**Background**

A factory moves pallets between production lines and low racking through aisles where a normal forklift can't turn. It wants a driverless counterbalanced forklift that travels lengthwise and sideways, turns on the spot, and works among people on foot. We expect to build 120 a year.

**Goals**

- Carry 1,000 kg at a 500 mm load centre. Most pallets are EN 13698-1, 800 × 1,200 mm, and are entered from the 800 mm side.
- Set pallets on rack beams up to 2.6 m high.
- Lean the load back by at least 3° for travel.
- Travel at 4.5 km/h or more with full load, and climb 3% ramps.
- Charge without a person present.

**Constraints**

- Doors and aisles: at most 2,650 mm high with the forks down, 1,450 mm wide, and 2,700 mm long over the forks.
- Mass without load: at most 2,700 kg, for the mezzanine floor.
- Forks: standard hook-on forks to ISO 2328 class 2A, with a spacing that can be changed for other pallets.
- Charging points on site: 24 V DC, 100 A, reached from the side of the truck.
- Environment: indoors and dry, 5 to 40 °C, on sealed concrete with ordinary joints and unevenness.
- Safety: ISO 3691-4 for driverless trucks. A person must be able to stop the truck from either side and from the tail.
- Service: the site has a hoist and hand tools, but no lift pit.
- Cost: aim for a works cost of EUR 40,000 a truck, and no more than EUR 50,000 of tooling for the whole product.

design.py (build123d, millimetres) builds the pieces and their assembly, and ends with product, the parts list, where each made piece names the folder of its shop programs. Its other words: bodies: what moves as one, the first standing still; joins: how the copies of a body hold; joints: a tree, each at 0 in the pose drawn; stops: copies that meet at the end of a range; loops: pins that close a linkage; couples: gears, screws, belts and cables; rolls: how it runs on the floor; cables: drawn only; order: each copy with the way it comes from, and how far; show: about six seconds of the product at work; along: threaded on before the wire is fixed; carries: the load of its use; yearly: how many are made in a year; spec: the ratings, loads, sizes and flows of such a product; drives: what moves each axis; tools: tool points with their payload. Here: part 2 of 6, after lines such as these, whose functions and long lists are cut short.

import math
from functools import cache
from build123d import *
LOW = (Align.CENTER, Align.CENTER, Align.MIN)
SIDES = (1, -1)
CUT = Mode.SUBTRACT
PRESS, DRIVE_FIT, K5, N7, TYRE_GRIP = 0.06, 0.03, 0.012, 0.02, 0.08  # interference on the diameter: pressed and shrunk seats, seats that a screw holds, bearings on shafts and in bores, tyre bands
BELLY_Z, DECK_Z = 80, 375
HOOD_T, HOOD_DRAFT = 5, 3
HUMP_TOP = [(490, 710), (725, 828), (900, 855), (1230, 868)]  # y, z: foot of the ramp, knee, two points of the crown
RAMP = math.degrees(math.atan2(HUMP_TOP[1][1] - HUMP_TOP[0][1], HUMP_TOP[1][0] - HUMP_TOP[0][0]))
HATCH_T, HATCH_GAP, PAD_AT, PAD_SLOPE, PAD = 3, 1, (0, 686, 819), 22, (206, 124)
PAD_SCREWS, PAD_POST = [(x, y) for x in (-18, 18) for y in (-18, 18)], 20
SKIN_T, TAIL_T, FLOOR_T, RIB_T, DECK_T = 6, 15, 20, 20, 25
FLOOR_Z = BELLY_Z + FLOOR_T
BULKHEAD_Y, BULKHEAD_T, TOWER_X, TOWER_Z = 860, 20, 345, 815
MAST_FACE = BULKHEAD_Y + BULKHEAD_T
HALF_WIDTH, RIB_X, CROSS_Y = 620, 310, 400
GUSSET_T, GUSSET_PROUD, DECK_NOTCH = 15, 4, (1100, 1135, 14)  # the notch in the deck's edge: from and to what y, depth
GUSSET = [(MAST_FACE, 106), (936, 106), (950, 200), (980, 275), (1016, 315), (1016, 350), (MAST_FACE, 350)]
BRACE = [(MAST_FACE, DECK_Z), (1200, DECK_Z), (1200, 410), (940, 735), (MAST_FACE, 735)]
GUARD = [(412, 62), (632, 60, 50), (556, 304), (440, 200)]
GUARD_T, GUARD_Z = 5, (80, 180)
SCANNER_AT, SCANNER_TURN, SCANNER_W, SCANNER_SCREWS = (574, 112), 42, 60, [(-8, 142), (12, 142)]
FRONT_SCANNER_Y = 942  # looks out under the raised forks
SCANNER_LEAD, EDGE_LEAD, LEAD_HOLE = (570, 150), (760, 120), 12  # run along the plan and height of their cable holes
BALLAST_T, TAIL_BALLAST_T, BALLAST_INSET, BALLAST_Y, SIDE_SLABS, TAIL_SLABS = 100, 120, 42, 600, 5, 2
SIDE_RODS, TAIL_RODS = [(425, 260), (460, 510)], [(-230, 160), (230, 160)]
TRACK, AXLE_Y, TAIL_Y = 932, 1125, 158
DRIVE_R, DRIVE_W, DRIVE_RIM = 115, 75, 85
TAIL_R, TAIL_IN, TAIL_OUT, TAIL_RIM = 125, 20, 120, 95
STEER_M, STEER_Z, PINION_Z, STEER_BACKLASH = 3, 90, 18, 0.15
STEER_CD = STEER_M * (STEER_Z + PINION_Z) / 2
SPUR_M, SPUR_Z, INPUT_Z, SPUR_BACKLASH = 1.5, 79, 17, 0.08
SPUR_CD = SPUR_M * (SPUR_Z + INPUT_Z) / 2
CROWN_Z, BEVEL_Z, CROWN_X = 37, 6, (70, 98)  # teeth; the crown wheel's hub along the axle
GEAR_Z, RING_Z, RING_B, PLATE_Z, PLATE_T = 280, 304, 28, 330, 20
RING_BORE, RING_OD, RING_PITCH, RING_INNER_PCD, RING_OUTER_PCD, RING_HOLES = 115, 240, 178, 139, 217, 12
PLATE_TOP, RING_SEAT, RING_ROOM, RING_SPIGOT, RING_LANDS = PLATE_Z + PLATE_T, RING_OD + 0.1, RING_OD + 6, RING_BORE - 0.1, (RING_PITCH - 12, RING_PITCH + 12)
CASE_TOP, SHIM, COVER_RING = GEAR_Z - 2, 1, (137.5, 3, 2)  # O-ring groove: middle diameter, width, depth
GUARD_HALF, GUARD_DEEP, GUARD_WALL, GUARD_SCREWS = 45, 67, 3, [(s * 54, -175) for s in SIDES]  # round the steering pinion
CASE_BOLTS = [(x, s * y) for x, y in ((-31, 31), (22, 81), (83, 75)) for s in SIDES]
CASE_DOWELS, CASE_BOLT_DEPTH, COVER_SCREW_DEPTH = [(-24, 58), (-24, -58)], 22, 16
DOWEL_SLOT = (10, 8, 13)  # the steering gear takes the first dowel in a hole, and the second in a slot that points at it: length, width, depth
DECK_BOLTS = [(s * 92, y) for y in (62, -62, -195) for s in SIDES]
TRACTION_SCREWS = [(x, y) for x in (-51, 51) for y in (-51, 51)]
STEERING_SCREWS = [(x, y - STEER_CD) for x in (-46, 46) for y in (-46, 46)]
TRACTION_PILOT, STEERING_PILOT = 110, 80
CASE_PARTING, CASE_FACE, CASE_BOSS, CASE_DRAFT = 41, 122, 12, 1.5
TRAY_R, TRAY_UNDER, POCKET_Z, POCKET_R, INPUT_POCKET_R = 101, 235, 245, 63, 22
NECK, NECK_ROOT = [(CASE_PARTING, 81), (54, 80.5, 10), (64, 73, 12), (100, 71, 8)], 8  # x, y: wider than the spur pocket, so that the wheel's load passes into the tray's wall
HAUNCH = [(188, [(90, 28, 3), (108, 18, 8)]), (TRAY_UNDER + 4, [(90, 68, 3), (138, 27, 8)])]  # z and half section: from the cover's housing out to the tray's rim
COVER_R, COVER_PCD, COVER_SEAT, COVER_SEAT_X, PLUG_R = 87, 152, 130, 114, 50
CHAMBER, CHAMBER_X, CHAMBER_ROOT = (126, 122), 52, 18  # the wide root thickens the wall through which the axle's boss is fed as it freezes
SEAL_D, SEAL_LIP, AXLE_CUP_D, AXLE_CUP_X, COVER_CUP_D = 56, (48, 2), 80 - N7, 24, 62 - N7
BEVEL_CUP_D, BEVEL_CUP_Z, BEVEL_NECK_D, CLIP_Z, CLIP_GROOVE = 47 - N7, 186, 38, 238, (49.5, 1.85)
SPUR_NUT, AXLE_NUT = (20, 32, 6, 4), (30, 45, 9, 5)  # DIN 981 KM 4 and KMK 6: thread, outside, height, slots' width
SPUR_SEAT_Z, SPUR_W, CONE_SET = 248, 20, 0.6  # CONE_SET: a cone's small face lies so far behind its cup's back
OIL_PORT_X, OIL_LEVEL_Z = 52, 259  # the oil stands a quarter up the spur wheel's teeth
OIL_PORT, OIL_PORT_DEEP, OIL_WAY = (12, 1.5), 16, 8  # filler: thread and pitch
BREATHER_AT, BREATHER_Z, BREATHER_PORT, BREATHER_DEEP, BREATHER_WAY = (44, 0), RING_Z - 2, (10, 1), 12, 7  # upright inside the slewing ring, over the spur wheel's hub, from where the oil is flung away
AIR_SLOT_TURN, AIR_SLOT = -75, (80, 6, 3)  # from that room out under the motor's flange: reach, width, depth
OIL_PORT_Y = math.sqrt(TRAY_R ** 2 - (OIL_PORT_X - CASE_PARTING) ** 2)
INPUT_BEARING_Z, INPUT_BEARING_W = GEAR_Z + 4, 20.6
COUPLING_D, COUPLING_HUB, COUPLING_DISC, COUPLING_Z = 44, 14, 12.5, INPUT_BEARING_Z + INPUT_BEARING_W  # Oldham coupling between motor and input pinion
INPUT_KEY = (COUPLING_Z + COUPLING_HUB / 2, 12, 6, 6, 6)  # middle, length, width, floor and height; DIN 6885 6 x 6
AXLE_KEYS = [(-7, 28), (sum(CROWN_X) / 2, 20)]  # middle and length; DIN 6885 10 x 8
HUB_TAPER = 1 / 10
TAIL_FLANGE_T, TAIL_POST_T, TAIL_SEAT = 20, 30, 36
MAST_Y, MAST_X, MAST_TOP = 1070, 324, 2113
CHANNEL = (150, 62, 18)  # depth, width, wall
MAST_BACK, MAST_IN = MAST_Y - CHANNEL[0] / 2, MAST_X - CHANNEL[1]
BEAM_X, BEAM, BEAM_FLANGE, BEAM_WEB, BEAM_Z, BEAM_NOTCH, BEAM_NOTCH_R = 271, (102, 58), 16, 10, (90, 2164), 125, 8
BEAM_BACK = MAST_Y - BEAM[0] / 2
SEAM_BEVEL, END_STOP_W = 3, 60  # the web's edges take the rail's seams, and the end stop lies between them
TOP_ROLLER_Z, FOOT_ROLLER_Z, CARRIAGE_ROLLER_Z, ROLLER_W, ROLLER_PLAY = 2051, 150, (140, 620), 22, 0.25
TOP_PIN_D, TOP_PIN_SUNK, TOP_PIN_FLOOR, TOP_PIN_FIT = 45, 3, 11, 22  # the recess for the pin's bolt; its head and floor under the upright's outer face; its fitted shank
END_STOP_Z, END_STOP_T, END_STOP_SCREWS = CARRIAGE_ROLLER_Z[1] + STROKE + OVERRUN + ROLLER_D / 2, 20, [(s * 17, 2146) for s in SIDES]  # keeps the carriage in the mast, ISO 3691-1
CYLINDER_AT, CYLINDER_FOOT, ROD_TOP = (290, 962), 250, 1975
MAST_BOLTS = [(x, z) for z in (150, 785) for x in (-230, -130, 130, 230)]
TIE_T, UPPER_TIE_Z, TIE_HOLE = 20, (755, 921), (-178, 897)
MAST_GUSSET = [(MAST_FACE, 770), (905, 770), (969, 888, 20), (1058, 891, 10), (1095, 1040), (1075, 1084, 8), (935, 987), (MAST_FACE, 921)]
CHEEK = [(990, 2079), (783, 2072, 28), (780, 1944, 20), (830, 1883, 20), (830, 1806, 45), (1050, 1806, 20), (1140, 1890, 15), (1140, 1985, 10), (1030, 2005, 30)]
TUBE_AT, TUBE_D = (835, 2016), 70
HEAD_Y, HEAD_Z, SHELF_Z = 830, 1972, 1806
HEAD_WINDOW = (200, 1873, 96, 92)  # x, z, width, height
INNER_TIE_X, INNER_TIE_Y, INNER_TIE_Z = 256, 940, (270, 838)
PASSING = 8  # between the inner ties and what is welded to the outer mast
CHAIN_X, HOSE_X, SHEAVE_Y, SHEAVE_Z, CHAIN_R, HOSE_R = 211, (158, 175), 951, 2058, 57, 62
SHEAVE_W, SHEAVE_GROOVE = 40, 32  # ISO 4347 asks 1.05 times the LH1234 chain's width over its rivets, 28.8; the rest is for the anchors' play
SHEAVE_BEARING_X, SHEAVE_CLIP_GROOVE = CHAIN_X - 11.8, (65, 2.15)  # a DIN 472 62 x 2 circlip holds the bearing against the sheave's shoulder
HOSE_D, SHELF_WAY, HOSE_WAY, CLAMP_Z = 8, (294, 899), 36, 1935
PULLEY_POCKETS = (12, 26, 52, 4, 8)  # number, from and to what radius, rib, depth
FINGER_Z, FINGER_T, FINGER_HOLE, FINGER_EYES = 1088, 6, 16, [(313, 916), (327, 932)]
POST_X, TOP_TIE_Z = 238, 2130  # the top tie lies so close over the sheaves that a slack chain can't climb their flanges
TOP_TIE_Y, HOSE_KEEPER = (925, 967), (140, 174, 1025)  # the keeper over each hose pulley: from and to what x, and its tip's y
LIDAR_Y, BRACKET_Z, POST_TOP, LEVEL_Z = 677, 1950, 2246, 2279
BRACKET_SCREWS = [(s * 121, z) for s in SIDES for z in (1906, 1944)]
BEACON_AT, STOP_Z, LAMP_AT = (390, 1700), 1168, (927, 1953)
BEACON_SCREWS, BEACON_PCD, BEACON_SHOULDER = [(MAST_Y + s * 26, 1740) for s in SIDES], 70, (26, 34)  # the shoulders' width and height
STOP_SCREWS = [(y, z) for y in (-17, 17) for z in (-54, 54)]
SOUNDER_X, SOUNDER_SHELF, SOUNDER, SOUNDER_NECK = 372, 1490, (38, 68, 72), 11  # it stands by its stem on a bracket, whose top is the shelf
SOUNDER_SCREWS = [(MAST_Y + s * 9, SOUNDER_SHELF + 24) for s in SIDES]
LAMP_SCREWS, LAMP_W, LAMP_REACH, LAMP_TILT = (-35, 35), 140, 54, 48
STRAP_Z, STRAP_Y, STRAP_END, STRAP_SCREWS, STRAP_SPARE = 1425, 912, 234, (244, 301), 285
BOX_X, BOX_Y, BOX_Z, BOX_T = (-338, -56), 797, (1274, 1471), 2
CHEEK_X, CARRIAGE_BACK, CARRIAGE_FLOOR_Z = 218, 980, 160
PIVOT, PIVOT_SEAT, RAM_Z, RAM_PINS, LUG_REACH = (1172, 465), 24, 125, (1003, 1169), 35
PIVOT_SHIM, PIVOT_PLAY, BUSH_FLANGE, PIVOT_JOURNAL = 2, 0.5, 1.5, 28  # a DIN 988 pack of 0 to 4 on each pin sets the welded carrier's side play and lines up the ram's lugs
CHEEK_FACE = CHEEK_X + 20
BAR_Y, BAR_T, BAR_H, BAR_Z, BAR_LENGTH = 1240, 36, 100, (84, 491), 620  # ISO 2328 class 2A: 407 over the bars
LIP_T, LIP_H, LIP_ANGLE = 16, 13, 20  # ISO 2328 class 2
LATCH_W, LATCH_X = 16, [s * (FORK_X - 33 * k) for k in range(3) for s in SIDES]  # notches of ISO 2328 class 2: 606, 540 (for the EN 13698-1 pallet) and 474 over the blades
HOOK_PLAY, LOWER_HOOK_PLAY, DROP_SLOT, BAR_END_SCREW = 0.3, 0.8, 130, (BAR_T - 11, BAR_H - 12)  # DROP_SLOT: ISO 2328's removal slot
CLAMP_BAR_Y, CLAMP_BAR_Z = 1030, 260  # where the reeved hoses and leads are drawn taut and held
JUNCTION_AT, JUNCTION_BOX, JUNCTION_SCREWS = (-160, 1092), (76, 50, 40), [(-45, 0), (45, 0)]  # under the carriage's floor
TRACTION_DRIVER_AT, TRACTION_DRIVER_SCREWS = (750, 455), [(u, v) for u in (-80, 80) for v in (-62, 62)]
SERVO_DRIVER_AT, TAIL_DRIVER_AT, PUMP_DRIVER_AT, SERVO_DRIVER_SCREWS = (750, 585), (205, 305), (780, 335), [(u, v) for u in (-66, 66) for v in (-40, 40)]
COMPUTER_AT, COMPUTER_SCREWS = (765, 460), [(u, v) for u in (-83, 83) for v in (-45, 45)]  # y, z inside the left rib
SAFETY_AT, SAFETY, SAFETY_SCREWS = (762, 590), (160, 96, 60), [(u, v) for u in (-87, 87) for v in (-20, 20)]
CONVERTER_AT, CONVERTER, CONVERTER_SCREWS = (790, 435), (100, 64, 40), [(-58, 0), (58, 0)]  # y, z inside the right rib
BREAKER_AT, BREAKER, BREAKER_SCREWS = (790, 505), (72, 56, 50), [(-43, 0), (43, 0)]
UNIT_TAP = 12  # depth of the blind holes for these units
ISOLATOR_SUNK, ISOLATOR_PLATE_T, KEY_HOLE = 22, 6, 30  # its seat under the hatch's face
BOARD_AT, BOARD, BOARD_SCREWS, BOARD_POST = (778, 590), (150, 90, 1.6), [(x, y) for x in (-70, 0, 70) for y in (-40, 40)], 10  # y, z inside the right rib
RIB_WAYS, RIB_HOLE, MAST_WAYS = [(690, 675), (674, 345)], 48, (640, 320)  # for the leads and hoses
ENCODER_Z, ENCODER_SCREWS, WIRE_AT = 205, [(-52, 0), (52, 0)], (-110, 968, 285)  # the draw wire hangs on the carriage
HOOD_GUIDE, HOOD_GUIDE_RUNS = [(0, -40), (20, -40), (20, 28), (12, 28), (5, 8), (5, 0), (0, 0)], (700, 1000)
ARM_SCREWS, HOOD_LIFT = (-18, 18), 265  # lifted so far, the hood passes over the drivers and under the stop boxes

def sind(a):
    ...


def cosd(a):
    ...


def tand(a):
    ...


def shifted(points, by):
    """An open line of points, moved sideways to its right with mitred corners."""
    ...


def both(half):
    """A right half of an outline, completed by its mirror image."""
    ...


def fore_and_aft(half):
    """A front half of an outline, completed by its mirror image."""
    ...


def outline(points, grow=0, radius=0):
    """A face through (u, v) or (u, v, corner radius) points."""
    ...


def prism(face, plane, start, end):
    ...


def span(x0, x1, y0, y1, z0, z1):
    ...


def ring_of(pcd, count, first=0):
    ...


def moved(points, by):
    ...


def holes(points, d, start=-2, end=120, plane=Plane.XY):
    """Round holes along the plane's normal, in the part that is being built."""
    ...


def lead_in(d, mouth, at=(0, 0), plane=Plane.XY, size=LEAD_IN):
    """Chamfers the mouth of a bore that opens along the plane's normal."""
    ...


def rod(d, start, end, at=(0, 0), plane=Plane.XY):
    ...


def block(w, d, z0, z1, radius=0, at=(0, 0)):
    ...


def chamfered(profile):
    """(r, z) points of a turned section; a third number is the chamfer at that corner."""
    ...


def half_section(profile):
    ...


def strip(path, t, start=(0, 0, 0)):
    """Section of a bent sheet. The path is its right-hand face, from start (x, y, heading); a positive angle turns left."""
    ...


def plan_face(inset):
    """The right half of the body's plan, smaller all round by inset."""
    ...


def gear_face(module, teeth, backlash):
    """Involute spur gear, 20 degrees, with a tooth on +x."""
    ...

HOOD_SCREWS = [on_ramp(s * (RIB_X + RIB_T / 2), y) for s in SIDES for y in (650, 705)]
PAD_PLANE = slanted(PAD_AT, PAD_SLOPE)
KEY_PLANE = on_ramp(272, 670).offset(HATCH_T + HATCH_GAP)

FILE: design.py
def make_rib():
    foot, knee, middle, end = shifted(HUMP_TOP, HOOD_T + 0.1)
    under_ramp = lambda y: (y, foot[1] + (y - foot[0]) * tand(RAMP))
    with BuildPart() as rib:
        with BuildSketch():
            add(outline([(BULKHEAD_Y, FLOOR_Z), (BULKHEAD_Y, TOWER_Z - 12), (722, under_ramp(722)[1] - 4), under_ramp(718), under_ramp(630), (600, 720), (400, 690), (140, 620), (66, 560, 20), (66, FLOOR_Z)]))
            with Locations(*RIB_WAYS):
                Circle(RIB_HOLE / 2, mode=CUT)
        extrude(amount=RIB_T)
        holes(moved(TRACTION_DRIVER_SCREWS, TRACTION_DRIVER_AT), 6)
        holes(moved(SERVO_DRIVER_SCREWS, SERVO_DRIVER_AT), 5)
        holes(moved(SERVO_DRIVER_SCREWS, PUMP_DRIVER_AT), 5, -1, UNIT_TAP)  # this face looks inward on the right
        holes(moved(CONVERTER_SCREWS, CONVERTER_AT) + moved(BREAKER_SCREWS, BREAKER_AT), 4, -1, UNIT_TAP)
        holes(moved(BOARD_SCREWS, BOARD_AT), 3, -1, UNIT_TAP - 2)
        holes(moved(COMPUTER_SCREWS, COMPUTER_AT) + moved(SAFETY_SCREWS, SAFETY_AT), 4, RIB_T - UNIT_TAP)  # and this one on the left
        for seat in HOOD_SCREWS[:2]:
            holes([(0, 0)], 5, -HOOD_T - 16, 0, Plane((seat.origin.Y, seat.origin.Z, RIB_T / 2), z_dir=(-sind(RAMP), cosd(RAMP), 0)))
    return rib.part


def make_cross_wall():
    with BuildPart() as wall:
        with BuildSketch():
            add(outline(both([(RIB_X, FLOOR_Z), (RIB_X, PLATE_TOP)])))
        extrude(amount=15)
    return wall.part


def deck_window(at):
    return outline(moved(both([(70, -STEER_CD - 64), (70, 72)]), at), radius=14)


def make_tail_deck():
    with BuildPart() as deck:
        with BuildSketch():
            add(outline(both([(135, 20), (165, 66), (RIB_X, 66), (RIB_X, CROSS_Y + 25)])))
            add(deck_window((0, -TAIL_Y)).rotate(Axis.Z, 180), mode=CUT)
        extrude(amount=DECK_T)
        holes([(x, TAIL_Y - y) for x, y in DECK_BOLTS], 13.5)
        holes(TAIL_RODS, 20)
    return deck.part


def make_wheel_deck():
    back, front, deep = DECK_NOTCH
    with BuildPart() as deck:
        with BuildSketch():
            add(plan_face(0) & outline([(MAST_X + 4, MAST_FACE), (700, MAST_FACE), (700, 1400), (MAST_X + 4, 1400)]))
            add(deck_window((TRACK / 2, AXLE_Y)), mode=CUT)
            add(outline([(700, back), (700, front), (HALF_WIDTH - deep, front, 6), (HALF_WIDTH - deep, back, 6)]), mode=CUT)
        extrude(amount=DECK_T)
        holes(moved(DECK_BOLTS, (TRACK / 2, AXLE_Y)), 13.5)
    return deck.part


def make_deck_gusset():
    with BuildPart() as gusset:
        with BuildSketch():
            with BuildLine():
                Polyline(*GUSSET[4:], *GUSSET[:2])
                ThreePointArc(GUSSET[1], GUSSET[2], GUSSET[4])
            make_face()
        extrude(amount=GUSSET_T)
    return gusset.part


def make_deck_brace():
    with BuildPart() as brace:
        extrude(outline(BRACE), 15)
    return brace.part


def make_scanner_guard():
    with BuildPart() as guard:
        with BuildSketch():
            add(outline(GUARD))
            add(plan_face(-0.2), mode=CUT)
        extrude(amount=GUARD_T)
    return guard.part


def make_scanner_ear():
    with BuildPart() as ear:
        extrude(outline([(-18, GUARD_Z[1]), (-18, 130, 5), (22, 130, 5), (22, GUARD_Z[1])]), 5)
        holes(SCANNER_SCREWS, 4.5)
    return ear.part


def make_hood_guide():
    with BuildPart() as guide:
        extrude(outline(HOOD_GUIDE), SKIN_T)
    return guide.part


def make_isolator_plate():
    rib = RIB_X - KEY_PLANE.origin.X
    with BuildPart() as plate:
        extrude(outline([(-20, -22, 10), (rib, -22), (rib, 44), (-20, 22, 10)]), ISOLATOR_PLATE_T)
        holes([(0, 0)], 22.5)
    return plate.part


def make_side_ballast():
    with BuildPart() as slab:
        with BuildSketch():
            add(plan_face(BALLAST_INSET) & outline([(RIB_X + RIB_T + 16, 125), (700, 125), (700, BALLAST_Y), (RIB_X + RIB_T + 16, BALLAST_Y)]))
        extrude(amount=BALLAST_T)
        holes(SIDE_RODS, 24)
    return slab.part


def make_tail_ballast():
    with BuildPart() as slab:
        with BuildSketch():
            add(outline(both([(108, 122), (108, 72), (RIB_X - 16, 72), (RIB_X - 16, 408), (108, 408), (108, 204)]), radius=12))
        extrude(amount=TAIL_BALLAST_T)
        holes(TAIL_RODS, 24, end=TAIL_BALLAST_T)
        holes(moved(SERVO_DRIVER_SCREWS, TAIL_DRIVER_AT), 5, TAIL_BALLAST_T - 12, TAIL_BALLAST_T)
    return slab.part


ARM_T = 5
ARM_SEAT = PAD_PLANE.offset(-HATCH_T - PAD_POST)
ARM_KNEE = ARM_SEAT.origin.Y + (TOWER_Z + ARM_T - ARM_SEAT.origin.Z) / tand(PAD_SLOPE)
ARM_STRIP = [(0, MAST_FACE - 1 - ARM_KNEE - 2 * ARM_T * tand(PAD_SLOPE / 2)), (2 * ARM_T, PAD_SLOPE), (0, (ARM_KNEE - ARM_SEAT.origin.Y) / cosd(PAD_SLOPE) + 30)], ARM_T, (MAST_FACE - 1, TOWER_Z + ARM_T, 180)


def make_hatch_arm():
    with BuildPart() as arm:
        extrude(strip(*ARM_STRIP), 30, both=True)
        holes([(BULKHEAD_Y + BULKHEAD_T / 2, x) for x in ARM_SCREWS], 6.6, -TOWER_Z - 10, 5 - TOWER_Z, Plane.XZ)
        holes(PAD_SCREWS, 4, -8, 1, Plane((ARM_SEAT.origin.Y, ARM_SEAT.origin.Z, 0), x_dir=(0, 0, 1), z_dir=(-sind(PAD_SLOPE), cosd(PAD_SLOPE), 0)))
    return arm.part


# ---- Wheel units ----
AXLE = Pos(0, 0, DRIVE_R) * Rot(0, 90, 0)  # turned pieces of the drive axle: their z is the unit's x
AXLE_PLANE = Plane.YZ.shift_origin((0, 0, DRIVE_R))
COVER_SCREWS = ring_of(COVER_PCD, 8, 22.5)
STEERING_GEAR = [(22, GEAR_Z), (STEER_M * (STEER_Z + 2) / 2, GEAR_Z), (STEER_M * (STEER_Z + 2) / 2, RING_Z - 2), (128, RING_Z - 2), (128, RING_Z + 3, 1), (RING_SEAT / 2, RING_Z + 3, 0.5), (RING_SEAT / 2, RING_Z),
                 (RING_LANDS[1] / 2, RING_Z), (RING_LANDS[1] / 2, RING_Z - 2), (26 - N7 / 2, RING_Z - 2, 1), (26 - N7 / 2, INPUT_BEARING_Z), (22, INPUT_BEARING_Z)]
STEERING_PINION = [(12.5, GEAR_Z + 1, 0.5), (STEER_M * (PINION_Z + 2) / 2, GEAR_Z + 1), (STEER_M * (PINION_Z + 2) / 2, RING_Z + 1), (12.5, RING_Z + 1, 0.5)]
SPUR_HUB_Z, SPUR_TOP = CLIP_Z - CONE_SET, SPUR_SEAT_Z + SPUR_W  # the hub bears on the upper cone
SPUR_END = SPUR_TOP + 1 + SPUR_NUT[2] + 1  # the bevel shaft's thread, past lock washer and nut
SPUR_WHEEL = [(10, SPUR_HUB_Z, 0.5), (15.5, SPUR_HUB_Z), (15.5, SPUR_SEAT_Z), (SPUR_M * (SPUR_Z + 2) / 2, SPUR_SEAT_Z), (SPUR_M * (SPUR_Z + 2) / 2, SPUR_TOP), (10, SPUR_TOP, 0.5)]
BEVEL_SPACER = [(12.6, BEVEL_CUP_Z + 15), (15.5, BEVEL_CUP_Z + 15), (15.5, CLIP_Z - 15), (12.6, CLIP_Z - 15)]
INPUT_TEETH_Z = (SPUR_SEAT_Z - 1, SPUR_TOP + 1)
INPUT_PINION = [(0, INPUT_TEETH_Z[0]), (SPUR_M * (INPUT_Z + 2) / 2, INPUT_TEETH_Z[0]), (SPUR_M * (INPUT_Z + 2) / 2, INPUT_TEETH_Z[1]), (10.5, INPUT_TEETH_Z[1]), (10.5, INPUT_BEARING_Z - 2), (15, INPUT_BEARING_Z - 2),
                (15, INPUT_BEARING_Z), (12.5 + K5 / 2, INPUT_BEARING_Z), (12.5 + K5 / 2, COUPLING_Z - 0.5, 0.5), (9.49, COUPLING_Z - 0.5), (9.49, COUPLING_Z + COUPLING_HUB, 0.5), (0, COUPLING_Z + COUPLING_HUB)]
DRIVE_AXLE = [(0, -23.5), (18 - 34.5 * HUB_TAPER / 2, -23.5, 1), (18, 11), (20 + K5 / 2, 11, 1), (20 + K5 / 2, AXLE_CUP_X + 32), (24, AXLE_CUP_X + 32), (24, CROWN_X[0]), (18 + PRESS / 2, CROWN_X[0]),
              (18 + PRESS / 2, CROWN_X[1], 0.5), (15 + K5 / 2, CROWN_X[1]), (15 + K5 / 2, 122, 1), (0, 122)]
DRIVE_HUB = [(18 - (36 * HUB_TAPER + DRIVE_FIT) / 2, -25, 1), (72, -25), (75, -DRIVE_W / 2), (DRIVE_RIM, -DRIVE_W / 2, 1), (DRIVE_RIM, DRIVE_W / 2, 1), (75, DRIVE_W / 2), (72, 9),
             (18 - (2 * HUB_TAPER + DRIVE_FIT) / 2, 9, 1)]
GEAR_COVER = [(0, 126), (23, 126), (23, 123 + SHIM), (COVER_CUP_D / 2, 123 + SHIM), (COVER_CUP_D / 2, 103, 1), (40, 103, 1), (40, COVER_SEAT_X + 1), (COVER_SEAT / 2 - 0.06, COVER_SEAT_X + 1, 1), (COVER_SEAT / 2 - 0.06, CASE_FACE), (COVER_R + 1, CASE_FACE),
              (COVER_R + 1, 130), (64, 130), (60, 137, 2), (35, 137), (29, 132), (0, 132)]
TAIL_AXLE = [(0, -118), (15, -118, 1.5), (15, -107.5), (13.8, -107.5), (13.8, -104.5), (17.5 + K5 / 2, -104.5, 0.5), (17.5 + K5 / 2, -TAIL_POST_T / 2), ((TAIL_SEAT + PRESS) / 2, 2 - TAIL_POST_T / 2),
             ((TAIL_SEAT + PRESS) / 2, TAIL_POST_T / 2), (22.5, TAIL_POST_T / 2), (22.5, 23), (17.5 + K5 / 2, 23), (17.5 + K5 / 2, 104.5, 0.5), (13.8, 104.5), (13.8, 107.5), (15, 107.5), (15, 118, 1.5), (0, 118)]
TAIL_HUB = [(31, 40), (36 - N7 / 2, 40), (36 - N7 / 2, TAIL_IN, 1), (TAIL_RIM, TAIL_IN, 1), (TAIL_RIM, TAIL_OUT, 1), (80, TAIL_OUT), (76, 105), (36 - N7 / 2, 105, 1), (36 - N7 / 2, 88), (31, 88)]
TAIL_COLLAR = [(17.6, TAIL_POST_T / 2), (22.5, TAIL_POST_T / 2), (22.5, 23), (17.6, 23)]
TAIL_SPACER = [(17.6, 40), (22.5, 40), (22.5, 88), (17.6, 88)]
KEYWAYS = {19: (6, 12.3), 20: (6, 12.8), 25: (8, 15.8), 36: (10, 21.3)}  # DIN 6885: bore: width, reach from the axis


def turned(profile):
    with BuildPart() as piece:
        revolve(half_section(profile), Axis.Z)
    return piece.part


def keyway(bore, z0, z1):
    width, reach = KEYWAYS[bore]
    return span(0, reach, -width / 2, width / 2, z0, z1)


def key(bore, z0, z1):
    """The key that a bought shaft carries."""
    width, reach = KEYWAYS[bore]
    return span(0, reach - 0.4, 0.02 - width / 2, width / 2 - 0.02, z0, z1)


def gaps(module, teeth, backlash, z0, z1):
    return prism(Face(Wire.make_circle(module * (teeth + 4) / 2), [gear_face(module, teeth, backlash).outer_wire()]), Plane.XY, z0, z1)


def make_unit_plate():
    reach, width, depth = AIR_SLOT
    with BuildPart() as plate:
        extrude(outline(both([(138, -STEER_CD - 63, 25), (138, 141, 100)])), PLATE_T)
        revolve(half_section([(RING_SPIGOT / 2, -1), (RING_ROOM / 2, -1), (RING_ROOM / 2, 4), (RING_LANDS[0] / 2, 4), (RING_LANDS[0] / 2, 2), (RING_SPIGOT / 2, 2)]), Axis.Z, mode=CUT)
        for d, at in ((TRACTION_PILOT, (0, 0)), (STEERING_PILOT, (0, -STEER_CD))):
            holes([at], d)
            lead_in(d, PLATE_T, at)
        holes(ring_of(RING_INNER_PCD, RING_HOLES), 9)
        holes(ring_of(RING_INNER_PCD, RING_HOLES), 14.5, PLATE_T - 9)
        holes(GUARD_SCREWS, 5)
        holes(TRACTION_SCREWS + STEERING_SCREWS, 8)
        holes(DECK_BOLTS, 12)
        with BuildSketch(Plane.XY.offset(PLATE_T)):
            with PolarLocations(reach / 2, 1, AIR_SLOT_TURN):
                SlotCenterToCenter(reach, width)
        extrude(amount=-depth, mode=CUT)
    return plate.part


def make_steering_gear():
    length, width, depth = DOWEL_SLOT
    with BuildPart() as gear:
        revolve(half_section(STEERING_GEAR), Axis.Z)
        add(gaps(STEER_M, STEER_Z, STEER_BACKLASH, GEAR_Z - 1, RING_Z - 1), mode=CUT)
        holes(ring_of(RING_OUTER_PCD, RING_HOLES) + CASE_DOWELS[:1], 8, GEAR_Z - 1, PLATE_Z)
        with BuildSketch(Plane.XY.offset(GEAR_Z)):
            with Locations(CASE_DOWELS[1]):
                SlotOverall(length, width, rotation=90)
        extrude(amount=depth, mode=CUT)
        holes(CASE_BOLTS, 11, GEAR_Z - 1, PLATE_Z)
        holes(CASE_BOLTS, 17.5, GEAR_Z + 11, PLATE_Z)
        holes([BREATHER_AT], BREATHER_WAY, GEAR_Z - 1, PLATE_Z)
        holes([BREATHER_AT], BREATHER_PORT[0], BREATHER_Z - BREATHER_DEEP, PLATE_Z)
    return gear.part


def make_steering_pinion():
    with BuildPart() as pinion:
        revolve(half_section(STEERING_PINION), Axis.Z)
        add(gaps(STEER_M, PINION_Z, STEER_BACKLASH, GEAR_Z, RING_Z + 2), mode=CUT)
        add(keyway(25, GEAR_Z, RING_Z + 2), mode=CUT)
    return pinion.part


def guard_cup(inset):
    """The guard's outside, or its hollow, short of the steering gear and the slewing ring."""
    half = GUARD_HALF - inset
    with BuildPart() as cup:
        extrude(outline(both([(half, -STEER_CD - half, half - 1), (half, -90)])).moved(Pos(0, 0, PLATE_Z)), inset - GUARD_DEEP, taper=1)
        fillet(cup.edges().group_by(Axis.Z)[0].filter_by(lambda e: e.center().Y < -100), GUARD_WALL + 2 - inset)
        for reach, top in ((TRAY_R + CASE_PARTING + 3, RING_Z + 6), (RING_ROOM / 2 + 1, PLATE_Z + 1)):
            extrude(outline(both([(18, -reach), (50, 9 - reach), (50, 0)])).moved(Pos(0, 0, top)), GUARD_DEEP + 5, (0, -tand(1), -1), mode=CUT)
    return cup.part

def make_pinion_guard():
    with BuildPart() as guard:
        add(guard_cup(0))
        add(block(126, 22, PLATE_Z - GUARD_WALL, PLATE_Z, 6, (0, GUARD_SCREWS[0][1])))
        add(guard_cup(GUARD_WALL), mode=CUT)
        holes(GUARD_SCREWS, 5.5, GEAR_Z, PLATE_TOP)
    return guard.part


def make_spur_wheel():
    with BuildPart() as wheel:
        revolve(half_section(SPUR_WHEEL), Axis.Z)
        add(gaps(SPUR_M, SPUR_Z, SPUR_BACKLASH, POCKET_Z, GEAR_Z), mode=CUT)
        add(keyway(20, SPUR_HUB_Z, GEAR_Z), mode=CUT)
    return wheel.part


def make_input_pinion():
    with BuildPart() as pinion:
        revolve(half_section(INPUT_PINION), Axis.Z)
        add(gaps(SPUR_M, INPUT_Z, SPUR_BACKLASH, POCKET_Z, INPUT_TEETH_Z[1] + 1), mode=CUT)
        add(key_seat(*INPUT_KEY), mode=CUT)
    return pinion.part


def make_bevel_spacer():
    return turned(BEVEL_SPACER)


def octagon(radius, corner):
    return outline(ring_of(2 * radius, 8, 22.5), radius=corner)


@cache
def case_blank(stock=0):
    """The gear case as cast, parted across the axle; stock lies on the faces that are machined."""
    lean = lambda x: abs(x - CASE_PARTING) * tand(CASE_DRAFT)
    face = CASE_FACE + stock
    with BuildPart() as tray:
        add(rod(2 * TRAY_R, TRAY_UNDER, GEAR_Z + 8, (CASE_PARTING, 0)))
        under, over = [(x, TRAY_UNDER + lean(x)) for x in (-70, CASE_PARTING, 150)], [(x, CASE_TOP + (stock + 3 - lean(x) if stock else 0)) for x in (150, CASE_PARTING, -70)]
        add(prism(outline(under + over), Plane.XZ, -110, 110), mode=Mode.INTERSECT)
    drum = Solid.make_loft([(AXLE_PLANE.offset(x) * octagon(COVER_R + 2.2 - lean(x), 10)).outer_wire() for x in (CASE_PARTING, face)], ruled=True)
    on_drum = lambda builder: [e for e in builder.edges(Select.NEW) if e.center().X > CASE_PARTING + 1]
    with BuildPart() as neck:
        add(prism(outline(fore_and_aft(NECK)), Plane.XY, DRIVE_R, TRAY_UNDER + 8))
        add(rod(2 * TRAY_R + 40, TRAY_UNDER + 3, TRAY_UNDER + 8, (CASE_PARTING, 0)))
        fillet(neck.faces().filter_by(Plane.XY).sort_by(Axis.Z)[1].inner_wires()[0].edges(), NECK_ROOT)
        add(rod(2 * TRAY_R - 4, DRIVE_R, GEAR_Z, (CASE_PARTING, 0)), mode=Mode.INTERSECT)
        add(drum)
        fillet(on_drum(neck), 5)
    with BuildPart() as haunch:
        for z, half in HAUNCH:
            with BuildSketch(Plane.XY.offset(z)):
                add(outline(fore_and_aft(half)))
        loft(ruled=True)
        add(drum)
        fillet(on_drum(haunch), 5)
    with BuildPart() as case:
        add([neck.part, haunch.part, tray.part])
        add(Solid.make_cone(51, 52, CASE_PARTING - CASE_BOSS, AXLE_PLANE.offset(CASE_BOSS)))
        add(Solid.make_cone(CHAMBER[1] / 2, CHAMBER[0] / 2 + 0.5, 80, AXLE_PLANE.offset(CHAMBER_X)), mode=CUT)
        for x, radius in ((CASE_BOSS, 4), (CASE_PARTING, 4), (CHAMBER_X, CHAMBER_ROOT)):
            fillet([e for e in case.edges().filter_by(GeomType.CIRCLE) if (e.arc_center - AXLE_PLANE.offset(x).origin).length < 0.01], radius)
    return case.part


def spur_pocket():
    return Circle(POCKET_R, mode=Mode.PRIVATE).moved(Pos(SPUR_CD, 0)) + Circle(INPUT_POCKET_R, mode=Mode.PRIVATE)


def make_gear_case():
    pocket = spur_pocket().face()
    with BuildPart() as case:
        add(case_blank())
        holes([(0, 0)], COVER_SEAT, COVER_SEAT_X, 130, AXLE_PLANE)
        holes([(0, 0)], AXLE_CUP_D, AXLE_CUP_X - SHIM, 60, AXLE_PLANE)
        add(AXLE * Pos(0, 0, CASE_FACE - COVER_RING[2]) * washer(COVER_RING[0] - COVER_RING[1], COVER_RING[0] + COVER_RING[1], 3), mode=CUT)
        holes([(0, 0)], SEAL_D, CASE_BOSS + SEAL_LIP[1], 60, AXLE_PLANE)
        holes([(0, 0)], SEAL_LIP[0], 0, 60, AXLE_PLANE)
        for d, mouth in ((COVER_SEAT, CASE_FACE), (AXLE_CUP_D, CHAMBER_X), (SEAL_D, AXLE_CUP_X - SHIM)):
            lead_in(d, mouth, plane=AXLE_PLANE)
        holes(COVER_SCREWS, 6, CASE_FACE - COVER_SCREW_DEPTH, 130, AXLE_PLANE)
        add(prism(pocket, Plane.XY, POCKET_Z, GEAR_Z + 1), mode=CUT)
        holes([(SPUR_CD, 0)], BEVEL_CUP_D, BEVEL_CUP_Z - SHIM, GEAR_Z)
        lead_in(BEVEL_CUP_D, POCKET_Z, (SPUR_CD, 0))
        holes([(SPUR_CD, 0)], BEVEL_NECK_D, DRIVE_R + 40, GEAR_Z)
        holes([(SPUR_CD, 0)], CLIP_GROOVE[0], CLIP_Z + SHIM, CLIP_Z + SHIM + CLIP_GROOVE[1])
        holes(CASE_BOLTS, 10, CASE_TOP - CASE_BOLT_DEPTH, GEAR_Z)
        holes(CASE_DOWELS, 8, CASE_TOP - 14, GEAR_Z)
        port = Plane((OIL_PORT_X, OIL_PORT_Y, OIL_LEVEL_Z), z_dir=(0, -1, 0))
        holes([(0, 0)], OIL_PORT[0], -2, OIL_PORT_DEEP, port)
        holes([(0, 0)], OIL_WAY, 0, OIL_PORT_Y, port)
    return case.part


def make_case_lid():
    with BuildPart() as lid:
        add(rod(2 * TRAY_R, 0, GEAR_Z - CASE_TOP, (CASE_PARTING, 0)))
        holes([(0, 0)], 36)
        holes([BREATHER_AT], BREATHER_WAY)
        holes(CASE_BOLTS, 11)
        holes(CASE_DOWELS, 8.5)
    return lid.part


def make_gear_cover():
    with BuildPart() as cover:
        revolve(half_section(GEAR_COVER), Axis.Z)
        add(prism(octagon(COVER_R, 10), Plane.XY, 100, 140), mode=Mode.INTERSECT)
        holes(COVER_SCREWS, 6.6, 100, 140)
        holes([(PLUG_R, 0)], 12, 100, 140)
    return cover.part


def key_seat(middle, length, width=10, floor=13, high=8):
    return prism(outline([(-width / 2, middle - length / 2), (width / 2, middle - length / 2), (width / 2, middle + length / 2), (-width / 2, middle + length / 2)], radius=width / 2 - 0.01), Plane.YZ, floor, floor + high)


def make_drive_axle():
    with BuildPart() as axle:
        revolve(half_section(DRIVE_AXLE), Axis.Z)
        for middle, length in AXLE_KEYS:
            add(key_seat(middle, length), mode=CUT)
        holes([(0, 0)], 12, -24, 2.5)
    return axle.part


def make_drive_hub():
    with BuildPart() as hub:
        revolve(half_section(DRIVE_HUB), Axis.Z)
        add(keyway(36, -40, 40), mode=CUT)
    return hub.part


def make_hub_cap():
    return washer(13.5, 48, 12)


def make_tail_flange():
    with BuildPart() as flange:
        Cylinder(128, TAIL_FLANGE_T, align=LOW)
        holes(CASE_BOLTS, 10)
        holes(CASE_DOWELS, 8)
    return flange.part


def make_tail_post():
    with BuildPart() as post:
        extrude(outline(both([(45, TAIL_R - 45, 40), (60, GEAR_Z - TAIL_FLANGE_T)])), TAIL_POST_T)
        holes([(0, TAIL_R)], TAIL_SEAT)
        lead_in(TAIL_SEAT, TAIL_POST_T, (0, TAIL_R))
    return post.part


def make_tail_axle():
    return turned(TAIL_AXLE)


def make_tail_hub():
    return turned(TAIL_HUB)


def make_tail_collar():
    return turned(TAIL_COLLAR)


def make_tail_spacer():
    return turned(TAIL_SPACER)


# ---- Outer mast ----
PIN_SHANK = 17  # pressed into the carriage's cheek and welded from behind, in the hole
ROLLER_PIN = [(0, 0), (20 + PRESS / 2, 0, 1), (20 + PRESS / 2, PIN_SHANK), (15 + K5 / 2, PIN_SHANK), (15 + K5 / 2, PIN_SHANK + ROLLER_W - 3, 1), (0, PIN_SHANK + ROLLER_W - 3)]
PIN_FACE, PIN_END = CHANNEL[2], 21 + ROLLER_W - 3  # the bolt draws the top pin's shoulder against the channel's web, with 70 kN
TOP_ROLLER_PIN = [(TOP_PIN_FIT / 2, PIN_FACE, 0.5), (20, PIN_FACE), (20, 21), (15 + K5 / 2, 21), (15 + K5 / 2, PIN_END, 1), (8, PIN_END), (8, 22), (TOP_PIN_FIT / 2, 22)]
PIN_BOLT = [(0, TOP_PIN_SUNK), (TOP_PIN_D / 2 - 0.5, TOP_PIN_SUNK, 1), (TOP_PIN_D / 2 - 0.5, TOP_PIN_FLOOR), (TOP_PIN_FIT / 2 - 0.015, TOP_PIN_FLOOR), (TOP_PIN_FIT / 2 - 0.015, 21.5, 0.5), (6.7, 21.5), (6.7, 24.5), (8, 24.5),
            (8, PIN_END - 0.5, 1), (0, PIN_END - 0.5)]
PIN_SOCKET = (14, 7)  # flats, depth
ROLLER_STUB = [(0, 0), (19.9, 0, 1), (19.9, 13), (15 + K5 / 2, 13), (15 + K5 / 2, 13 + ROLLER_W - 3, 1), (0, 13 + ROLLER_W - 3)]
UPRIGHT_HOLES = {6: BEACON_SCREWS, 4: moved(STOP_SCREWS, (MAST_Y, STOP_Z)) + SOUNDER_SCREWS}
STRAP_STRIP = [(0, 1033 - STRAP_Y - 18), (12, -90), (0, MAST_X - 12 - STRAP_END)], 6, (MAST_X, 1033, -90)
LUG_STRIP = [(0, 70), (8, -90), (0, 27)], 5, (INNER_TIE_Y - PASSING - 35, UPPER_TIE_Z[1], 90)
BEACON_FEET = ring_of(BEACON_PCD, 3, 60)
BEACON_STRIP = [(0, 62), (8, 90), (0, 100)], 4, (MAST_X, BEACON_AT[1] + 66, -90)
LAMP_STRIP = [(0, LAMP_REACH + 12 - 6), (6, 90), (0, LAMP_W - 6 + 0.4), (6, 90), (0, LAMP_REACH + 12 - 6)], 3, (-LAMP_W / 2 - 3.2, LAMP_REACH + 12, -90)
HANGER_TILT = 20
HANGER_STRIP = [(0, 36), (12, 90 + HANGER_TILT), (0, 107)], 6, (640, BRACKET_Z, 180)
BOX_STRIP = [(0, 17), (4, 90), (0, STRAP_Y - BOX_Y - 8), (4, 90), (0, BOX_Z[1] - BOX_Z[0] - 8), (4, 90), (0, STRAP_Y - BOX_Y - 8), (4, 90), (0, 17)], BOX_T, (BOX_Y, BOX_Z[0] + 21, -90)
FLAG_STRIP = [(0, 32), (6, 90), (0, 34)], 3, (830, BOX_Z[1], 0)
SOUNDER_STRIP = [(0, 31), (6, 90), (0, 61)], 3, (MAST_X, SOUNDER_SHELF + 34, -90)


def make_outer_upright():
    depth, width, wall = CHANNEL
    with BuildPart() as upright:  # its y runs from the channel's back toward the middle of the truck
        with BuildSketch(Plane.XY.offset(BELLY_Z)):
            Rectangle(depth, width, align=(Align.CENTER, Align.MIN))
            with Locations((0, wall)):
                Rectangle(depth - 2 * wall, width, align=(Align.CENTER, Align.MIN), mode=CUT)
        extrude(amount=MAST_TOP - BELLY_Z)
        holes([(0, TOP_ROLLER_Z)], TOP_PIN_FIT, -wall - 1, 1, Plane.XZ)
        holes([(0, TOP_ROLLER_Z)], TOP_PIN_D, -TOP_PIN_FLOOR, 1, Plane.XZ)
        lead_in(TOP_PIN_FIT, -TOP_PIN_FLOOR, (0, TOP_ROLLER_Z), Plane.XZ, 0.5)
        lead_in(TOP_PIN_D, 0, (0, TOP_ROLLER_Z), Plane.XZ, 0.5)
        for d, points in UPRIGHT_HOLES.items():
            holes(moved(points, (-MAST_Y, 0)), d, -wall - 1, 1, Plane.XZ)
    return upright.part


def tie_plate(z0, z1):
    with BuildPart() as tie:
        extrude(outline(both([(MAST_X, z0), (MAST_X, z1)])), TIE_T)
        holes([p for p in MAST_BOLTS if z0 < p[1] < z1], 16)
    return tie.part


def make_upper_tie():
    with BuildPart() as tie:
        add(tie_plate(*UPPER_TIE_Z))
        holes([TIE_HOLE], 5)
    return tie.part


def make_foot_tie():
    with BuildPart() as tie:
        add(tie_plate(FLOOR_Z, CYLINDER_FOOT))
        holes(moved(ENCODER_SCREWS, (WIRE_AT[0], ENCODER_Z)), 5)
    return tie.part


def make_scanner_arm():
    with BuildPart() as arm:
        extrude(outline([(MAST_FACE + TIE_T, 130), (FRONT_SCANNER_Y + 20, 130, 5), (FRONT_SCANNER_Y + 20, 155, 5), (MAST_FACE + TIE_T, 175)]), 5)
        holes([(FRONT_SCANNER_Y - y, z) for y, z in SCANNER_SCREWS], 4.5)
    return arm.part


def make_mast_gusset():
    with BuildPart() as gusset:
        extrude(outline(MAST_GUSSET), TIE_T)
    return gusset.part


def make_foot_cheek():
    with BuildPart() as cheek:
        extrude(outline([(MAST_FACE, FLOOR_Z), (1040, FLOOR_Z, 15), (1040, CYLINDER_FOOT, 15), (MAST_FACE, CYLINDER_FOOT)]), TIE_T)
    return cheek.part


def make_cylinder_seat():
    with BuildPart() as seat:
        extrude(outline([(MAST_IN, MAST_FACE + TIE_T), (MAST_X, MAST_FACE + TIE_T), (MAST_X, MAST_BACK), (MAST_IN, MAST_BACK)]), TIE_T)
        holes([CYLINDER_AT], 21)
    return seat.part


def make_cylinder_collar():  # open toward the inner mast
    edge = INNER_TIE_X + PASSING + 4
    with BuildPart() as collar:
        extrude(outline([(edge, 927, 10), (MAST_X, 927), (MAST_X, 976), (312, 988), (312, MAST_BACK), (edge, MAST_BACK)]), 6)
        holes([CYLINDER_AT], 50.6)
    return collar.part


def make_head_cheek():
    with BuildPart() as cheek:
        extrude(outline(CHEEK), TIE_T)
        holes([TUBE_AT], TUBE_D + 0.3)
        holes([(LAMP_AT[0], LAMP_AT[1] - 28)], LEAD_HOLE)
        holes([(LAMP_AT[0] + u, LAMP_AT[1]) for u in LAMP_SCREWS], 6)
    return cheek.part


def make_head_tube():
    with BuildPart() as tube:
        Cylinder(TUBE_D / 2, 2 * (MAST_X + TIE_T + 8))
        Cylinder(TUBE_D / 2 - 5, 800, mode=CUT)
    return tube.part


def make_tube_cap():
    with BuildPart() as cap:
        Cylinder(TUBE_D / 2 - 3, 8, align=LOW)
    return cap.part


def make_head_plate():
    with BuildPart() as plate:
        with BuildSketch():
            add(outline(both([(101, 1885, 12), (101, SHELF_Z, 30), (MAST_X, SHELF_Z), (MAST_X, HEAD_Z)])))
            with Locations(*[(s * HEAD_WINDOW[0], HEAD_WINDOW[1]) for s in SIDES]):
                RectangleRounded(*HEAD_WINDOW[2:], 28, mode=CUT)
        extrude(amount=TIE_T)
        holes(BRACKET_SCREWS, 8)
    return plate.part


def make_anchor_shelf():
    with BuildPart() as shelf:
        extrude(outline([(120, HEAD_Y + TIE_T), (MAST_X, HEAD_Y + TIE_T), (MAST_X, 925), (120, 925, 15)]), TIE_T)
        holes([(CHAIN_X, SHEAVE_Y - CHAIN_R)], 17)
        holes([SHELF_WAY], HOSE_WAY)
    return shelf.part


def make_head_web():
    with BuildPart() as web:
        extrude(outline(both([(140, SHELF_Z + TIE_T), (140, CLAMP_Z - 15), (186, CLAMP_Z - 15, 5), (186, CLAMP_Z + 15, 5)])), 10)
        holes([(s * sum(HOSE_X) / 2, CLAMP_Z) for s in SIDES], 6.6)
    return web.part


def make_hose_finger():
    with BuildPart() as finger:
        extrude(outline([(MAST_X, 1030), (MAST_X, 950, 20), (294, 915, 6), (314, 896, 6), (348, 938, 30), (348, 1000, 20)]), FINGER_T)
        holes(FINGER_EYES, FINGER_HOLE)
    return finger.part


def make_clamp_tab():
    with BuildPart() as tab:
        extrude(outline([(1035, 1548), (1035, 1604), (940, 1604, 8), (940, 1548, 8)]), 15)
        holes([(957, 1561), (957, 1591)], 13)
    return tab.part


def make_side_arm():
    with BuildPart() as arm:
        extrude(outline([(MAST_X, 1030), (MAST_X, 893, 25), (96, 893, 5), (96, 865, 5), (350, 865, 50), (350, 1000, 20)]), 20)
        holes([(112, 879), (260, 879)], 6)
    return arm.part


def make_strap():
    with BuildPart() as strap:
        extrude(strip(*STRAP_STRIP), 36)
        fillet(strap.edges().filter_by(Axis.Y).group_by(Axis.X)[0], 8)
        holes([(x, 18) for x in (*STRAP_SCREWS, STRAP_SPARE)], 5, -STRAP_Y - 8, 2 - STRAP_Y, Plane.XZ)
    return strap.part


def make_cable_clip():
    with BuildPart() as clip:
        extrude(outline([(MAST_X, MAST_Y - 22), (MAST_X + 16, MAST_Y - 16, 4), (MAST_X + 16, MAST_Y + 16, 4), (MAST_X, MAST_Y + 22)]), 4)
        holes([(MAST_X + 8, MAST_Y)], 8)
    return clip.part


def make_hose_lug():
    with BuildPart() as lug:
        extrude(strip(*LUG_STRIP), 24, both=True)
        holes([(INNER_TIE_Y - PASSING - 13, z) for z in (-11, 11)], 8.5, -1010, -990, Plane.XZ)
    return lug.part


# ---- Inner mast ----
SHEAVE_PIN = [(0, 149), (15 + K5 / 2, 149, 1), (15 + K5 / 2, 223), (20, 223), (20, POST_X), (17.5 + PRESS / 2, POST_X), (17.5 + PRESS / 2, POST_X + 20, 1), (0, POST_X + 20)]
SHEAVE_FACES, SHEAVE_FLANKS = ([CHAIN_X - s * w / 2 for s in SIDES] for w in (SHEAVE_W, SHEAVE_GROOVE))
CHAIN_SHEAVE = [(31 - N7 / 2, SHEAVE_FACES[0], 1), (60, SHEAVE_FACES[0], 1), (60, SHEAVE_FLANKS[0], 1.5), (CHAIN_R - 9, SHEAVE_FLANKS[0]), (CHAIN_R - 9, SHEAVE_FLANKS[1]), (60, SHEAVE_FLANKS[1], 1.5),
                (60, SHEAVE_FACES[1], 1), (28, SHEAVE_FACES[1]), (28, CHAIN_X + 12), (31 - N7 / 2, CHAIN_X + 12)]
HOSE_PULLEY = [(15.1, 149.5, 0.5), (66, 149.5), *[p for x in HOSE_X for p in ((66, x - 5), (HOSE_R - HOSE_D / 2 - 0.5, x - 5), (HOSE_R - HOSE_D / 2 - 0.5, x + 5), (66, x + 5))], (66, 184), (19, 184), (19, CHAIN_X - 12.5), (15.1, CHAIN_X - 12.5, 0.5)]
INNER_TIE_STRIP = [(0, BEAM_BACK - INNER_TIE_Y - 45), (45, 90), (0, 2 * (INNER_TIE_X - 45)), (45, 90), (0, BEAM_BACK - INNER_TIE_Y - 45)], 15, (-INNER_TIE_X, BEAM_BACK, -90)


# Each inner rail is an I of three sawn bright flats in place of a rolled mast section. Its four seams, throat 3, lie in the web's bevels and stand out by a leg of 2 at most, under the rollers' chamfers;
# they are laid in pairs, with gauge blocks in both tracks, and the rail is straightened
def make_inner_upright():
    with BuildPart() as web:  # its x runs outward
        with BuildSketch(Plane.XY.offset(BEAM_Z[0])):
            Rectangle(BEAM_WEB, BEAM[0] - 2 * BEAM_FLANGE)
        extrude(amount=BEAM_Z[1] - BEAM_Z[0])
        chamfer(web.edges().filter_by(Axis.Z), SEAM_BEVEL)
        holes([(0, FOOT_ROLLER_Z)], 40, -10, 10, Plane.YZ)
        holes(END_STOP_SCREWS, 10, -10, 10, Plane.YZ)
    return web.part


def make_inner_flange():
    with BuildPart() as flange:
        with BuildSketch(Plane.XY.offset(BEAM_Z[0])):
            Rectangle(BEAM[1], BEAM_FLANGE)
        extrude(amount=BEAM_Z[1] - BEAM_Z[0])
        top = BEAM_Z[0] + BEAM_NOTCH  # room for the foot roller
        add(prism(outline([(BEAM_WEB / 2, 0), (BEAM[1], 0), (BEAM[1], top), (BEAM_WEB / 2, top, BEAM_NOTCH_R)]), Plane.XZ, -BEAM_FLANGE, BEAM_FLANGE), mode=CUT)
    return flange.part


def make_end_stop():
    with BuildPart() as stop:
        extrude(outline(both([(END_STOP_W / 2, END_STOP_Z), (END_STOP_W / 2, BEAM_Z[1])]), radius=3), END_STOP_T)
        holes(END_STOP_SCREWS, 11)
    return stop.part


def make_inner_tie():
    with BuildPart() as tie:
        extrude(strip(*INNER_TIE_STRIP), 100)
    return tie.part


def make_top_tie():
    with BuildPart() as tie:
        extrude(outline(both([(268, TOP_TIE_Y[0], 50), (268, BEAM_BACK), (POST_X, BEAM_BACK), (POST_X, TOP_TIE_Y[1], 20)])), 25)
        holes([(-40, 937), (-40, 955), (110, 946)], 6)
    return tie.part


def make_hose_keeper():
    inner, outer, tip = HOSE_KEEPER
    with BuildPart() as keeper:
        extrude(outline([(inner, TOP_TIE_Y[1]), (outer, TOP_TIE_Y[1]), (outer, tip, 5), (inner, tip, 12)]), 12)
    return keeper.part


def make_sheave_post():
    with BuildPart() as post:
        extrude(outline([(915, ROD_TOP + 20), (BEAM_BACK, ROD_TOP + 20), (BEAM_BACK, TOP_TIE_Z), (945, TOP_TIE_Z), (915, 2090, 10)]), 20)
        holes([(SHEAVE_Y, SHEAVE_Z)], 35)
    return post.part


def make_rod_lug():
    with BuildPart() as lug:
        extrude(outline([(POST_X - 6, 933), (316, 933, 15), (316, 989, 15), (POST_X - 6, 989)]), 20)
        holes([CYLINDER_AT], 13.5)
    return lug.part


def make_sheave_pin():
    with BuildPart() as pin:
        revolve(half_section(SHEAVE_PIN), Axis.Z)
        holes([(0, 0)], 10, 148, 171)
        holes([(0, 0)], 12, POST_X - 2, POST_X + 21)
    return pin.part


def make_chain_sheave():
    with BuildPart() as sheave:
        revolve(half_section(CHAIN_SHEAVE), Axis.Z)
        holes([(0, 0)], SHEAVE_CLIP_GROOVE[0], SHEAVE_BEARING_X - SHEAVE_CLIP_GROOVE[1], SHEAVE_BEARING_X)
    return sheave.part


def pulley_pocket():
    count, inner, outer, rib, _ = PULLEY_POCKETS
    half = lambda r: r * tand(180 / count) - rib / 2 / cosd(180 / count)
    return outline([(inner, -half(inner)), (outer, -half(outer)), (outer, half(outer)), (inner, half(inner))], radius=3.5)


def make_hose_pulley():
    face = HOSE_PULLEY[0][1]
    with BuildPart() as pulley:
        revolve(half_section(HOSE_PULLEY), Axis.Z)
        with PolarLocations(0, PULLEY_POCKETS[0]):
            add(prism(pulley_pocket(), Plane.XY, face, face + PULLEY_POCKETS[-1]), mode=CUT)
    return pulley.part


def make_pulley_guard():
    with BuildPart() as guard:
        extrude(outline([(-24, -26), (24, -26), (24, 68), (-24, 68)], radius=4), 4)
        holes([(0, 0)], 11)
        holes([(s * 12, 48) for s in SIDES], 5.5)
    return guard.part


def make_roller_pin():
    return turned(ROLLER_PIN)


def make_top_roller_pin():
    return turned(TOP_ROLLER_PIN)


def make_pin_bolt():
    flats, depth = PIN_SOCKET
    with BuildPart() as bolt:
        revolve(half_section(PIN_BOLT), Axis.Z)
        add(hexagon(flats, TOP_PIN_SUNK, TOP_PIN_SUNK + depth), mode=CUT)
        holes([(0, 0)], flats, 0, TOP_PIN_SUNK + depth + 1)
    return bolt.part


def make_roller_stub():
    return turned(ROLLER_STUB)


# ---- Carriage and forks ----
PIVOT_PIN = [(0, CHEEK_X + 0.5), ((PIVOT_SEAT + DRIVE_FIT) / 2, CHEEK_X + 0.5, 1), ((PIVOT_SEAT + DRIVE_FIT) / 2, CHEEK_FACE), (12.49, CHEEK_FACE), (12.49, CHEEK_FACE + PIVOT_JOURNAL),
             (17, CHEEK_FACE + PIVOT_JOURNAL), (17, CHEEK_FACE + PIVOT_JOURNAL + 4.5, 1), (0, CHEEK_FACE + PIVOT_JOURNAL + 4.5)]
BAR_BACK = BAR_Y - BAR_T
BAR_SECTION = [(0, 0), (BAR_T, 0), (BAR_T, BAR_H, 1.5), (BAR_T - LIP_T, BAR_H), (BAR_T - LIP_T - LIP_H * tand(LIP_ANGLE), BAR_H - LIP_H), (0, BAR_H - LIP_H)]


def make_carriage_cheek():
    with BuildPart() as cheek:
        extrude(outline([(1030, 100, 15), (1130, 100, 15), *[(y, PIVOT[1] + z, r) for y, z, r in ((1150, -70, 30), (1198, -30, 20), (1198, 30, 20), (1150, 70, 30))], (1140, 660, 15), (1030, 660, 15)]), 20)
        holes([(MAST_Y, z) for z in CARRIAGE_ROLLER_Z], 40)
        holes([PIVOT], PIVOT_SEAT)
    return cheek.part


def make_carriage_floor():
    with BuildPart() as plate:
        extrude(outline(both([(CHEEK_X + 14, CARRIAGE_BACK, 10), (CHEEK_X + 14, 1029), (CHEEK_X, 1029), (CHEEK_X, 1125)])), 20)
        holes([(s * CHAIN_X, SHEAVE_Y + CHAIN_R) for s in SIDES], 17)
        holes([(s * sum(HOSE_X) / 2, SHEAVE_Y + HOSE_R) for s in SIDES], HOSE_WAY)
        holes(moved(JUNCTION_SCREWS, JUNCTION_AT), 4, -1, 12)
    return plate.part


def make_carriage_tie():
    with BuildPart() as tie:
        extrude(outline(both([(CHEEK_X, 500), (CHEEK_X, 630)])), 20)
    return tie.part

def make_clamp_bar():
    with BuildPart() as bar:
        extrude(outline(both([(CHEEK_X, CLAMP_BAR_Z - 20), (CHEEK_X, CLAMP_BAR_Z + 20)])), 10)
        holes([(s * sum(HOSE_X) / 2, CLAMP_BAR_Z) for s in SIDES], 6.6)
    return bar.part


def make_wire_arm():
    (_, y, z), foot = WIRE_AT, CARRIAGE_FLOOR_Z + 20
    with BuildPart() as arm:
        extrude(outline([(CARRIAGE_BACK + 5, foot), (CARRIAGE_BACK + 45, foot), (CARRIAGE_BACK + 25, z + 15, 8), (y - 7, z + 15, 4), (y - 7, z - 15, 4), (CARRIAGE_BACK + 5, z - 15, 4)]), 10)
        holes([(y, z)], 6)
    return arm.part


def make_ram_lug():
    with BuildPart() as lug:
        extrude(outline([(-22, 0), (22, 0), (22, LUG_REACH + 22, 20), (-22, LUG_REACH + 22, 20)]), 15)
        holes([(0, LUG_REACH)], 20)
    return lug.part


def make_carrier_cheek():
    with BuildPart() as cheek:
        extrude(outline([(1178, 105), (BAR_BACK, 105), (BAR_BACK, 468), (BAR_BACK - 4, 472), (BAR_BACK - 4, PIVOT[1] + 38, 15), (1150, PIVOT[1] + 38, 25), (1150, PIVOT[1] - 50, 30)]), 20)
        holes([PIVOT], 28)
    return cheek.part


def lip_gaps(places, width):
    return [span(0, BAR_T, BAR_H - LIP_H, BAR_H, x - width / 2, x + width / 2) for x in places]


def make_fork_bar():
    with BuildPart() as bar:
        extrude(outline(chamfered(BAR_SECTION)), BAR_LENGTH / 2, both=True)
        add(lip_gaps(LATCH_X, LATCH_W), mode=CUT)
        for s in SIDES:
            holes([BAR_END_SCREW], 8, *sorted((s * (BAR_LENGTH / 2 - 22), s * BAR_LENGTH)))
    return bar.part
